Teaching and routine laboratories measure how strongly a liquid absorbs light. They need a disposable semi-micro cuvette: a small open cell that is filled by pipette, lowered into a photometer, read once, emptied and thrown away. Samples are often scarce, but the same cell must also take a full-size sample. Users work quickly in gloves, so they must see which way the cell faces the beam. The faces that the light crosses must not rub on the holder. Work is at room temperature.

The holder is a square shaft with the beam on its centreline. A leaf spring spans the full width of one wall beside the beam, 20 mm above the floor. It stands up to 1 mm into the shaft and pushes with about 2 N.

| Item | Target or limit |
|---|---|
| Yearly volume | 5,000,000 |
| Holder shaft | 12.65 to 13 mm square, 30 mm deep |
| Beam centre | 8.5 or 15 mm above the shaft floor, by instrument |
| Beam size | Up to 3 mm wide, 2 mm high |
| Light path | 10 mm, within 0.5% at both beam heights |
| Smallest sample | 400 µL at the 8.5 mm beam, 1,500 µL at 15 mm |
| Largest sample | 3,000 µL, at least 2 mm below the rim |
| Height | At most 50 mm, under the instrument's lid |
| Finger grip above the shaft | At least 10 mm |
| Wavelengths | 320 to 800 nm |
| Spread between blank cells | At most 0.01 A at 320 nm |
| Samples | Aqueous buffers; isopropanol for 15 minutes |
| Force to insert | At most 5 N |
| Push on the rim | 10 N without damage |
| Empty mass | Aim for 2.5 g, to limit waste |
| Factory cost, unpacked | Aim for 0.05 EUR |

---

**What the beam and the sample demand**

1. **The low beam sets the chamber's width.** Its upper edge is at 8.5 + 1 = 9.5 mm. With the inside floor 1.7 mm above the base, 400 µL must fill 7.8 mm of height over a 10 mm path. The width can be at most 400 / (7.8 × 10) = 5.1 mm. A full 10 × 10 mm chamber would need 780 µL. It would serve the 15 mm beam with 1,430 µL, so that beam does not decide the width.

2. **The beam and the play set the least width.** A 12.5 mm cell in a 13 mm shaft can sit 0.25 mm off centre. The chamber needs 3 mm for the beam, 0.5 mm for offset either way and 0.6 mm for two 0.3 mm corner radii: 4.1 mm. I choose 4.5 mm at mid-beam height. Draft makes it 4.44 mm at the low beam.

**A narrow chamber under a wide tube**

3. **The cell widens above the beams.** A chamber of 4.5 × 10 mm all the way up would need 3,000 / 45 = 67 mm for the largest sample, and the lid allows 50 mm. The chamber therefore ends at 20.4 mm, clear of the high beam's upper edge at 16 mm. A funnel 4.5 mm tall opens it into a square tube with a 10.5 mm mouth. The chamber holds about 0.84 mL and the funnel 0.34 mL. The other 1.82 mL stands about 17 mm high in the tube, so the surface is at about 42 mm. A 45 mm cell leaves nearly 3 mm to the rim.

4. **The mouth helps the pipette.** A lead-in 0.3 mm wide and 0.5 mm deep guides the tip in. It leaves a flat rim 0.7 mm wide.

**Filling a 12.5 mm shaft without a 4 mm wall**

5. **Four wings carry the outline down beside the chamber.** I weigh two simpler forms.
   - *Solid sides.* The block less its room is about 7,030 − 3,300 = 3,700 mm³, or 4.4 g in acrylic. The walls beside the chamber would be 4 mm thick. Cooling time rises with thickness squared, so they would cool about 3.6 times as slowly as a 2.1 mm section.
   - *No wings.* Only the tube would guide the cell sideways, over the top 5.4 mm of the shaft. Play of 0.5 mm there lets the chamber swing about 1.7 mm at the low beam, and the spring would face the bare chamber.

   The wings are webs 1.1 mm thick, between a dry pocket at each side and panels sunk 1 mm into the front and back. Each ends in a guide rib 1.2 to 1.35 mm wide and 2.1 mm deep.

6. **The foot leads past the spring.** The spring stands up to 1 mm into the shaft, so each wing has a 1.5 mm bevel at 45°. Towards the front and back, each rib curves in by 1 mm between 4 and 0.5 mm above the base, which helps when the cell enters slightly turned.

**Ten millimetres of path from a core that must pull out**

7. **Two lands on the core set the path.** The core leaves through the mouth and needs draft. At 0.5° a side, the path would change by 2 × 6.5 × tan 0.5° = 0.11 mm between the beams. That is ±0.057 mm, more than the 0.05 mm allowed. From 5.5 to 18 mm above the base, the core therefore has only 0.05° a side. The path is 9.994 mm at the low beam and 10.006 mm at the high one. Elsewhere the core keeps about 0.5°, so that only these 12.5 mm grip it closely.

8. **The windows sit back from the shaft.** Each is 4.5 mm wide, runs from the base to 23 mm, and lies 0.15 mm behind the outline. The strips beside it take the rubbing. The window wall is 1.10 mm thick at mid-beam height.

9. **An arrow shows the light path.** A square shaft offers nothing to key against. A triangle 5 mm wide and 7 mm tall points down from the front rim. It is raised 0.1 mm and starts 38 mm above the base, clear of the 30 mm shaft.

**One clear material, one shot**

10. **Acrylic without UV absorber.** Polystyrene is cheap but absorbs too much below about 340 nm. Quartz and cyclic olefin reach further into the UV than this brief needs, and cost more. The cost aim settles it.

11. **Injection moulding in one piece.** Bonded windows would add a joint to seal and a path to set in every cell. At an estimated 15 s cycle, eight cavities make 1,920 cells an hour, or 5,000,000 in about 2,600 hours.
    - Four slides form the outside, so it needs no taper. Drawn lengthwise at 0.5° a side, it would lose 0.52 mm across over the shaft's 30 mm.
    - The chamber's side walls are 1.05 mm thick, the funnel 1.05 to 1.16 mm and the tube 1.0 to 1.2 mm. Even walls limit moulded-in stress, which makes acrylic craze in alcohol.
    - The gate is in the middle of the floor, so both windows fill alike. Its 0.8 mm scar lies in a recess 0.7 mm deep and ends 0.3 mm above the base, so the cell still lands flat.
    - A stripper plate pushes on the flat rim and leaves no pin marks on the windows.

**Bought in:** acrylic moulding resin and packaging. The cell has no bought parts.

**Making**
1. Dry the resin; use no regrind.
2. Inject through the floor and cool.
3. Draw the four slides sideways.
4. Strip the cell off the core by its rim.
5. Take it by the upper tube, away from the windows.
6. Sample each cavity for path, leaks and blank absorbance.

**Assembly**
1. Nothing is joined.
2. Pack the cells by cavity, so that a batch shares one set of windows.

**Check against the brief**

| Target | Verdict |
|---|---|
| Yearly volume | Met on the estimated cycle: about 2,600 hours in eight cavities |
| Shaft | Met: 12.5 mm, with 0.15 to 0.5 mm of play; 12.6 mm over the arrow, above the shaft |
| Beam clear | Met: 3.84 mm between the corner radii at the low beam; 3.5 mm needed with offset |
| Windows off the holder | Met: 0.15 mm behind the strips that touch it |
| Facing visible | To be tested with users; the arrow is 5 × 7 mm |
| Path within 0.5% | Met as drawn, 9.994 and 10.006 mm; moulding scatter to be tested |
| Smallest samples | Met: 400 µL stands at 10.8 mm, 1,500 µL at 28 mm |
| Largest sample | Met: nearly 3 mm below the rim; 2 mm needed |
| Height and grip | Met: 45 mm of the 50 mm allowed, with 15 mm above the shaft; 10 mm needed |
| 320 to 800 nm | To be tested; acrylic without absorber should pass 300 to 900 nm |
| Blank spread | To be tested |
| Samples | To be tested; isopropanol is estimated safe for 30 minutes, and longer contact crazes the cell |
| Insertion | To be tested; at friction 0.3 the bevel takes 2 × 1.3 / 0.7 = 3.7 N and the far wall 0.6 N, 4.3 N in all |
| 10 N on the rim | Met by calculation: if one funnel wall took it all at a 3.4 mm lever, 6 × 34 / (10 × 1.05²) = 18.5 MPa, under a third of acrylic's strength |
| Mass | Missed: 2.9 g against 2.5 g |
| Cost | Not costed: resin, machine time and the mould's share per cell must be added up before release; served by acrylic, one piece, cored wings and no assembly |

**Trade-offs, and what they leave open**
- The mass is the price of the full outline and path in walls of about 1 mm or more. It remains a miss; the question below asks whether you accept it.
- The arrow informs but does not prevent: the square outline also fits a quarter turn wrong, where the path is far too short. The strips' square ends may then catch on the spring, but that is no sure stop. This stays open: if the user test still finds cells turned wrong, the arrow must be made plainer.
- The strips beside the windows have square lower ends, so front to back the cell must enter straight. Gloved users must try this in a 12.65 mm shaft before release; if the cell catches, the strips need a lead-in too.
- A spring narrower than the 8.3 mm pocket would miss the ribs. This cell needs the full-width leaf.
- With 3,000 µL, a free-standing cell topples at about 11°, so it belongs in a rack.
- The ribs and the shoulders above the panels are 2.1 mm thick and may sink slightly, away from the windows.
- A hard pinch, estimated at 50 N, may crack the tube; this is to be tested.

**Question to the buyer:** may the cell stay at 2.9 g, which takes 0.4 g × 5,000,000 = 2,000 kg more acrylic a year than your aim? Release waits for your answer: if it is no, the tube must shed a third of its 1.2 g. It would then crack at under half the pinch, and its thinner walls must be tested for crazing in isopropanol. The model still has the full 1.2 g tube.

design.py (build123d, millimetres) builds the pieces and their assembly, and ends with product, the parts list, where each made piece names the folder of its shop programs. Its other words: bodies: what moves as one, the first standing still; order: each copy with the way it comes from, and how far; yearly: how many are made in a year; spec: the ratings, loads, sizes and flows of such a product.

FILE: design.py
"""Disposable semi-micro cuvette: one clear moulding, formed on a core between four slides. The beam runs along Y."""

from math import radians, tan

from build123d import *


MATERIAL = "acrylic"  # PMMA without UV absorber, for 300 to 900 nm

# Outline, for the standard cuvette holder (a sprung shaft, 12.65 to 13 square)
SIDE = 12.5  # from the lead-ins to the rim: the slides draw sideways, so it takes no draft
HEIGHT = 45
CORNER_R = 0.3
DRAFT = 0.5  # degrees, on the core and along the slides

# Sample room: a square tube, a funnel and a narrow chamber.
# It takes 400 to 3000 microlitres at the low beam, and 1500 to 3000 at the high one
LOW_BEAM, HIGH_BEAM = 8.5, 15  # the standard beam heights that it is rated for
BEAM_Z = (LOW_BEAM + HIGH_BEAM) / 2
PATH = 10  # the standard cuvette's light path, at BEAM_Z; within 0.01 at both beams, and 0.05 at a beam height of 20
LAND_DRAFT = 0.05  # degrees, on the core's two lapped lands, which set the path
LAND_Z = (LOW_BEAM - 3, HIGH_BEAM + 3)  # below and above these the windows' inside takes the full draft
CHAMBER_W = 4.5  # at BEAM_Z
FLOOR_Z = 1.7
FUNNEL_Z, FUNNEL_H = 20.4, 4.5
MOUTH = 10.5
MOUTH_LEAD = (0.3, 0.5)  # lead-in for a pipette tip, width and depth
INSIDE_R = 0.3

# Outside of the chamber
STEM_W = 6.4  # at the base
SHOULDER_Z = 20.1  # where the funnel's underside starts
POCKET_R = 0.5
BASE_RECESS = 0.7  # takes the gate scar
GATE_D, GATE_H = 0.8, 0.4  # the scar, where the gate breaks at its neck
BASE_DRAFT = 15  # degrees, in the recess and on the gate scar

# Windows, set back against scratches, and the arrow that marks the light path
WINDOW_W, WINDOW_H = 4.5, 23
WINDOW_RECESS = 0.15
ARROW_W, ARROW_H = 5, 7
ARROW_RELIEF = 0.1
FLANK = 45  # degrees, round the windows and the arrow

# Four wings, each with a sunk panel, a guide rib at its edge and a lead-in at its foot
PANEL_X, PANEL_H = 4.9, 21.7  # the panel's upper outer corner
PANEL_DEPTH, PANEL_R = 1, 0.3
WEB = 1.1
ROOT_R = 0.2
BEVEL = 1.5
LEAD_IN_Z = (0.5, 4)

SLOPE = tan(radians(DRAFT))
FOOT_X = SIDE / 2 - BEVEL
WEB_Y = SIDE / 2 - PANEL_DEPTH
FRONT = Plane.XZ.offset(SIDE / 2)


def drafted(width, at, z, angle=DRAFT):
    """The point (half width, z) on a drafted wall whose width is given at the height `at`."""
    return width / 2 + (z - at) * tan(radians(angle)), z


def sample_room():
    """All that the liquid can reach, up to the rim."""
    with BuildPart() as room:
        with BuildSketch(Plane.XZ):
            chamber = [drafted(CHAMBER_W, BEAM_Z, z) for z in (FLOOR_Z, FUNNEL_Z)]
            tube = [drafted(MOUTH, HEIGHT, z) for z in (FUNNEL_Z + FUNNEL_H, HEIGHT)]
            Polygon((0, FLOOR_Z), *chamber, *tube, (0, HEIGHT), align=None)
            mirror(about=Plane.YZ)
        extrude(amount=SIDE, both=True)
        with BuildSketch(Plane.YZ):
            low, high = [drafted(PATH, BEAM_Z, z, LAND_DRAFT) for z in LAND_Z]
            Polygon((0, 0), (low[0] - low[1] * SLOPE, 0), low, high, (MOUTH / 2, HEIGHT), (0, HEIGHT), align=None)
            mirror(about=Plane.YZ)
        extrude(amount=SIDE, both=True, mode=Mode.INTERSECT)
        mouth = room.edges().group_by(Axis.Z)[-1]
        land_ends = room.edges().filter_by(Axis.X).sort_by(Axis.Z)[2:-2]
        fillet(room.edges() - mouth - land_ends, INSIDE_R)
    return room.part


def make_cuvette():
    # All that lies beside the chamber and under the funnel, seen from the front
    with BuildSketch() as arch:
        knee, shoulder = drafted(STEM_W, 0, SHOULDER_Z), (SIDE / 2, SHOULDER_Z + FUNNEL_H)
        Polygon(drafted(STEM_W, 0, -BEVEL), (SIDE / 2, -BEVEL), shoulder, knee, align=None)

    # Dry pocket between two wings, open to the side and below
    with BuildPart() as pocket:
        with BuildSketch(), Locations((STEM_W / 2, 0)):
            Trapezoid(2 * (WEB_Y - WEB), (SIDE - STEM_W) / 2, 90 - DRAFT, rotation=90, align=(Align.CENTER, Align.MAX))
        extrude(amount=HEIGHT)
        extrude(FRONT * arch.sketch, amount=-SIDE, mode=Mode.INTERSECT)
        front_wall = pocket.faces().sort_by(Axis.Y)[0]
        fillet(front_wall.edges().sort_by(Axis.X)[0], POCKET_R)

    # Sunk panel: it follows the chamber and the funnel, and widens to its open lower end
    with BuildPart() as panel:
        with BuildSketch(FRONT) as outline:
            add(arch.sketch)
            Trapezoid(2 * (PANEL_X + 2 * PANEL_H * SLOPE), 2 * PANEL_H, 90 - DRAFT, mode=Mode.INTERSECT)
            fillet(outline.vertices(), PANEL_R)
        extrude(amount=-PANEL_DEPTH)
        draft(panel.faces().sort_by(Axis.Y)[1:-1], FRONT, -DRAFT)
        fillet(panel.faces().sort_by(Axis.Y)[-1].edges(), ROOT_R)

    with BuildPart() as cuvette:
        # The front right quarter, with its bevelled foot
        with BuildSketch(Plane.XZ):
            Polygon((0, 0), (FOOT_X, 0), (SIDE / 2, BEVEL), (SIDE / 2, HEIGHT), (0, HEIGHT), align=None)
        extrude(amount=SIDE / 2)

        # The guide rib curves back to its web, to lead into the holder
        with BuildSketch(Plane.YZ.offset(FOOT_X)):
            with BuildLine():
                end, start = (WEB_Y, LEAD_IN_Z[0]), (SIDE / 2, LEAD_IN_Z[1])
                TangentArc(start, end, tangent=(0, -1))
                Polyline(end, (WEB_Y, 0), (SIDE, 0), start)
            make_face()
            mirror(about=Plane.YZ)
        extrude(amount=SIDE, mode=Mode.SUBTRACT)
        side_wall = cuvette.faces().sort_by(Axis.X)[-1]
        fillet(side_wall.edges().sort_by(Axis.Y)[:2], CORNER_R)

        # Window, which runs out at the base
        with BuildSketch(FRONT.offset(-WINDOW_RECESS)):
            Rectangle(WINDOW_W, 2 * WINDOW_H)
        extrude(amount=2 * WINDOW_RECESS, taper=-FLANK, mode=Mode.SUBTRACT)

        # Core out the wing, complete the four quarters and hollow them
        add([pocket.part, panel.part], mode=Mode.SUBTRACT)
        mirror(about=Plane.YZ)
        mirror(about=Plane.XZ)
        add(sample_room(), mode=Mode.SUBTRACT)
        rim = cuvette.faces().sort_by(Axis.Z)[-1]
        chamfer(rim.inner_wires()[0].edges(), MOUTH_LEAD[0], MOUTH_LEAD[1], reference=rim)

        # Arrow, on the front only
        with BuildSketch(FRONT), Locations((0, HEIGHT)):
            Polygon((0, -ARROW_H), (ARROW_W, ARROW_H), (-ARROW_W, ARROW_H), align=None)
        extrude(amount=ARROW_RELIEF, taper=FLANK)
        split(bisect_by=Plane.XY.offset(HEIGHT), keep=Keep.BOTTOM)

        # Recess under the floor, with the gate scar in its middle
        with BuildSketch():
            Rectangle(CHAMBER_W, PATH)
        extrude(amount=BASE_RECESS, taper=BASE_DRAFT, mode=Mode.SUBTRACT)
        fillet(cuvette.edges(Select.LAST).group_by(Axis.Z)[-1], INSIDE_R)
        with BuildSketch(Plane.XY.offset(BASE_RECESS - GATE_H)):
            Circle(GATE_D / 2)
        extrude(amount=GATE_H, taper=-BASE_DRAFT)
    return cuvette.part


if __name__ == "__main__":
    assembly = Compound(children=[
        Location((0, 0, 0)) * make_cuvette(),  # Cuvette-1
    ])

# Handling: the fingers pinch the side walls under the rim. Travels are in mm and forces in N.
# Filling, tapping out bubbles, wiping and turning the arrow put next to no force on it and have no entry
PINCH = {"grip": "Cuvette-1", "at": [SIDE / 2, 0, HEIGHT - 5], "source": "worked"}
EMPTY_N, FILLED_N = 0.028, 0.043  # weight, empty and with 1.5 ml
TIP_FILLED, TIP_EMPTY = 0.85, 0.5  # N mm about the pinch, held level
RACK_DEPTH, SHAFT_DEPTH = 20, 30
SPRING_AT = 10  # how far in the ribs meet the holder's spring
RIDE_N, RUB_N = 2.5, 1.2
SPRING_PASSED = SPRING_AT + LEAD_IN_Z[1] - LEAD_IN_Z[0]
IN_HOLDER = ["the holder's spring", "friction in the shaft"]

product = {
    "name": "Disposable semi-micro cuvette, 10 mm light path",
    "yearly": 5000000,
    "pieces": {"Cuvette": {"folder": "cuvette", "material": MATERIAL, "finish": "clear"}},
    "bodies": {"cuvette": ["Cuvette-1"]},
    "order": [{"put": ["Cuvette-1"]}],
    "spec": {
        "size": [SIDE, SIDE + ARROW_RELIEF, HEIGHT],
        "grams": 2.9,
        "mates": [["Cuvette-1", "cuvette"]],
        "wetted": ["Cuvette-1"],
        "meets": ["water", "isopropanol"],  # isopropanol for 30 minutes at most
        "range_c": [4, 40],
        "loads": [{"on": "Cuvette-1", "newtons": 10, "way": [0, 0, -1], "at": [0, SIDE / 2, HEIGHT]}],  # a finger seats it
        "acts": [
            {"act": "lift", "mate": "cuvette tray", "from": 0, "to": HEIGHT, **PINCH, "by": ["weight"],
             "curve": [[0, EMPTY_N], [HEIGHT, EMPTY_N]]},
            {"act": "stand in the rack to fill", "mate": "cuvette rack", "from": 0, "to": RACK_DEPTH, **PINCH, "by": ["weight"],
             "curve": [[0, -EMPTY_N], [RACK_DEPTH - 0.1, -EMPTY_N], [RACK_DEPTH, 0.5]]},
            {"act": "lift", "mate": "cuvette rack", "from": 0, "to": RACK_DEPTH, **PINCH, "by": ["weight", "the sample's weight"],
             "curve": [[0, FILLED_N], [RACK_DEPTH, FILLED_N]]},
            {"act": "push into the holder, arrow to the beam", "mate": "cuvette holder", "from": 0, "to": SHAFT_DEPTH, **PINCH, "by": IN_HOLDER,
             "curve": [[0, -FILLED_N], [SPRING_AT, -FILLED_N], [SPRING_AT + 1, RIDE_N], [SPRING_PASSED, RUB_N],
                       [SHAFT_DEPTH - 0.1, RUB_N], [SHAFT_DEPTH, 4]]},
            {"act": "pull out of the holder", "mate": "cuvette holder", "from": 0, "to": SHAFT_DEPTH, **PINCH, "by": IN_HOLDER,
             "curve": [[0, 0], [0.2, 1.5], [1, RUB_N], [SHAFT_DEPTH - SPRING_PASSED, RUB_N],
                       [SHAFT_DEPTH - SPRING_AT, FILLED_N], [SHAFT_DEPTH, FILLED_N]]},
            {"act": "tip out over the waste", "mate": "waste beaker", "from": 0, "to": 135, **PINCH, "by": ["weight", "the sample's weight"],
             "curve": [[0, 0], [30, TIP_FILLED / 2], [70, 0.9 * TIP_FILLED], [90, TIP_EMPTY], [135, 0.7 * TIP_EMPTY]]},  # degrees, N mm
        ],
    },
}
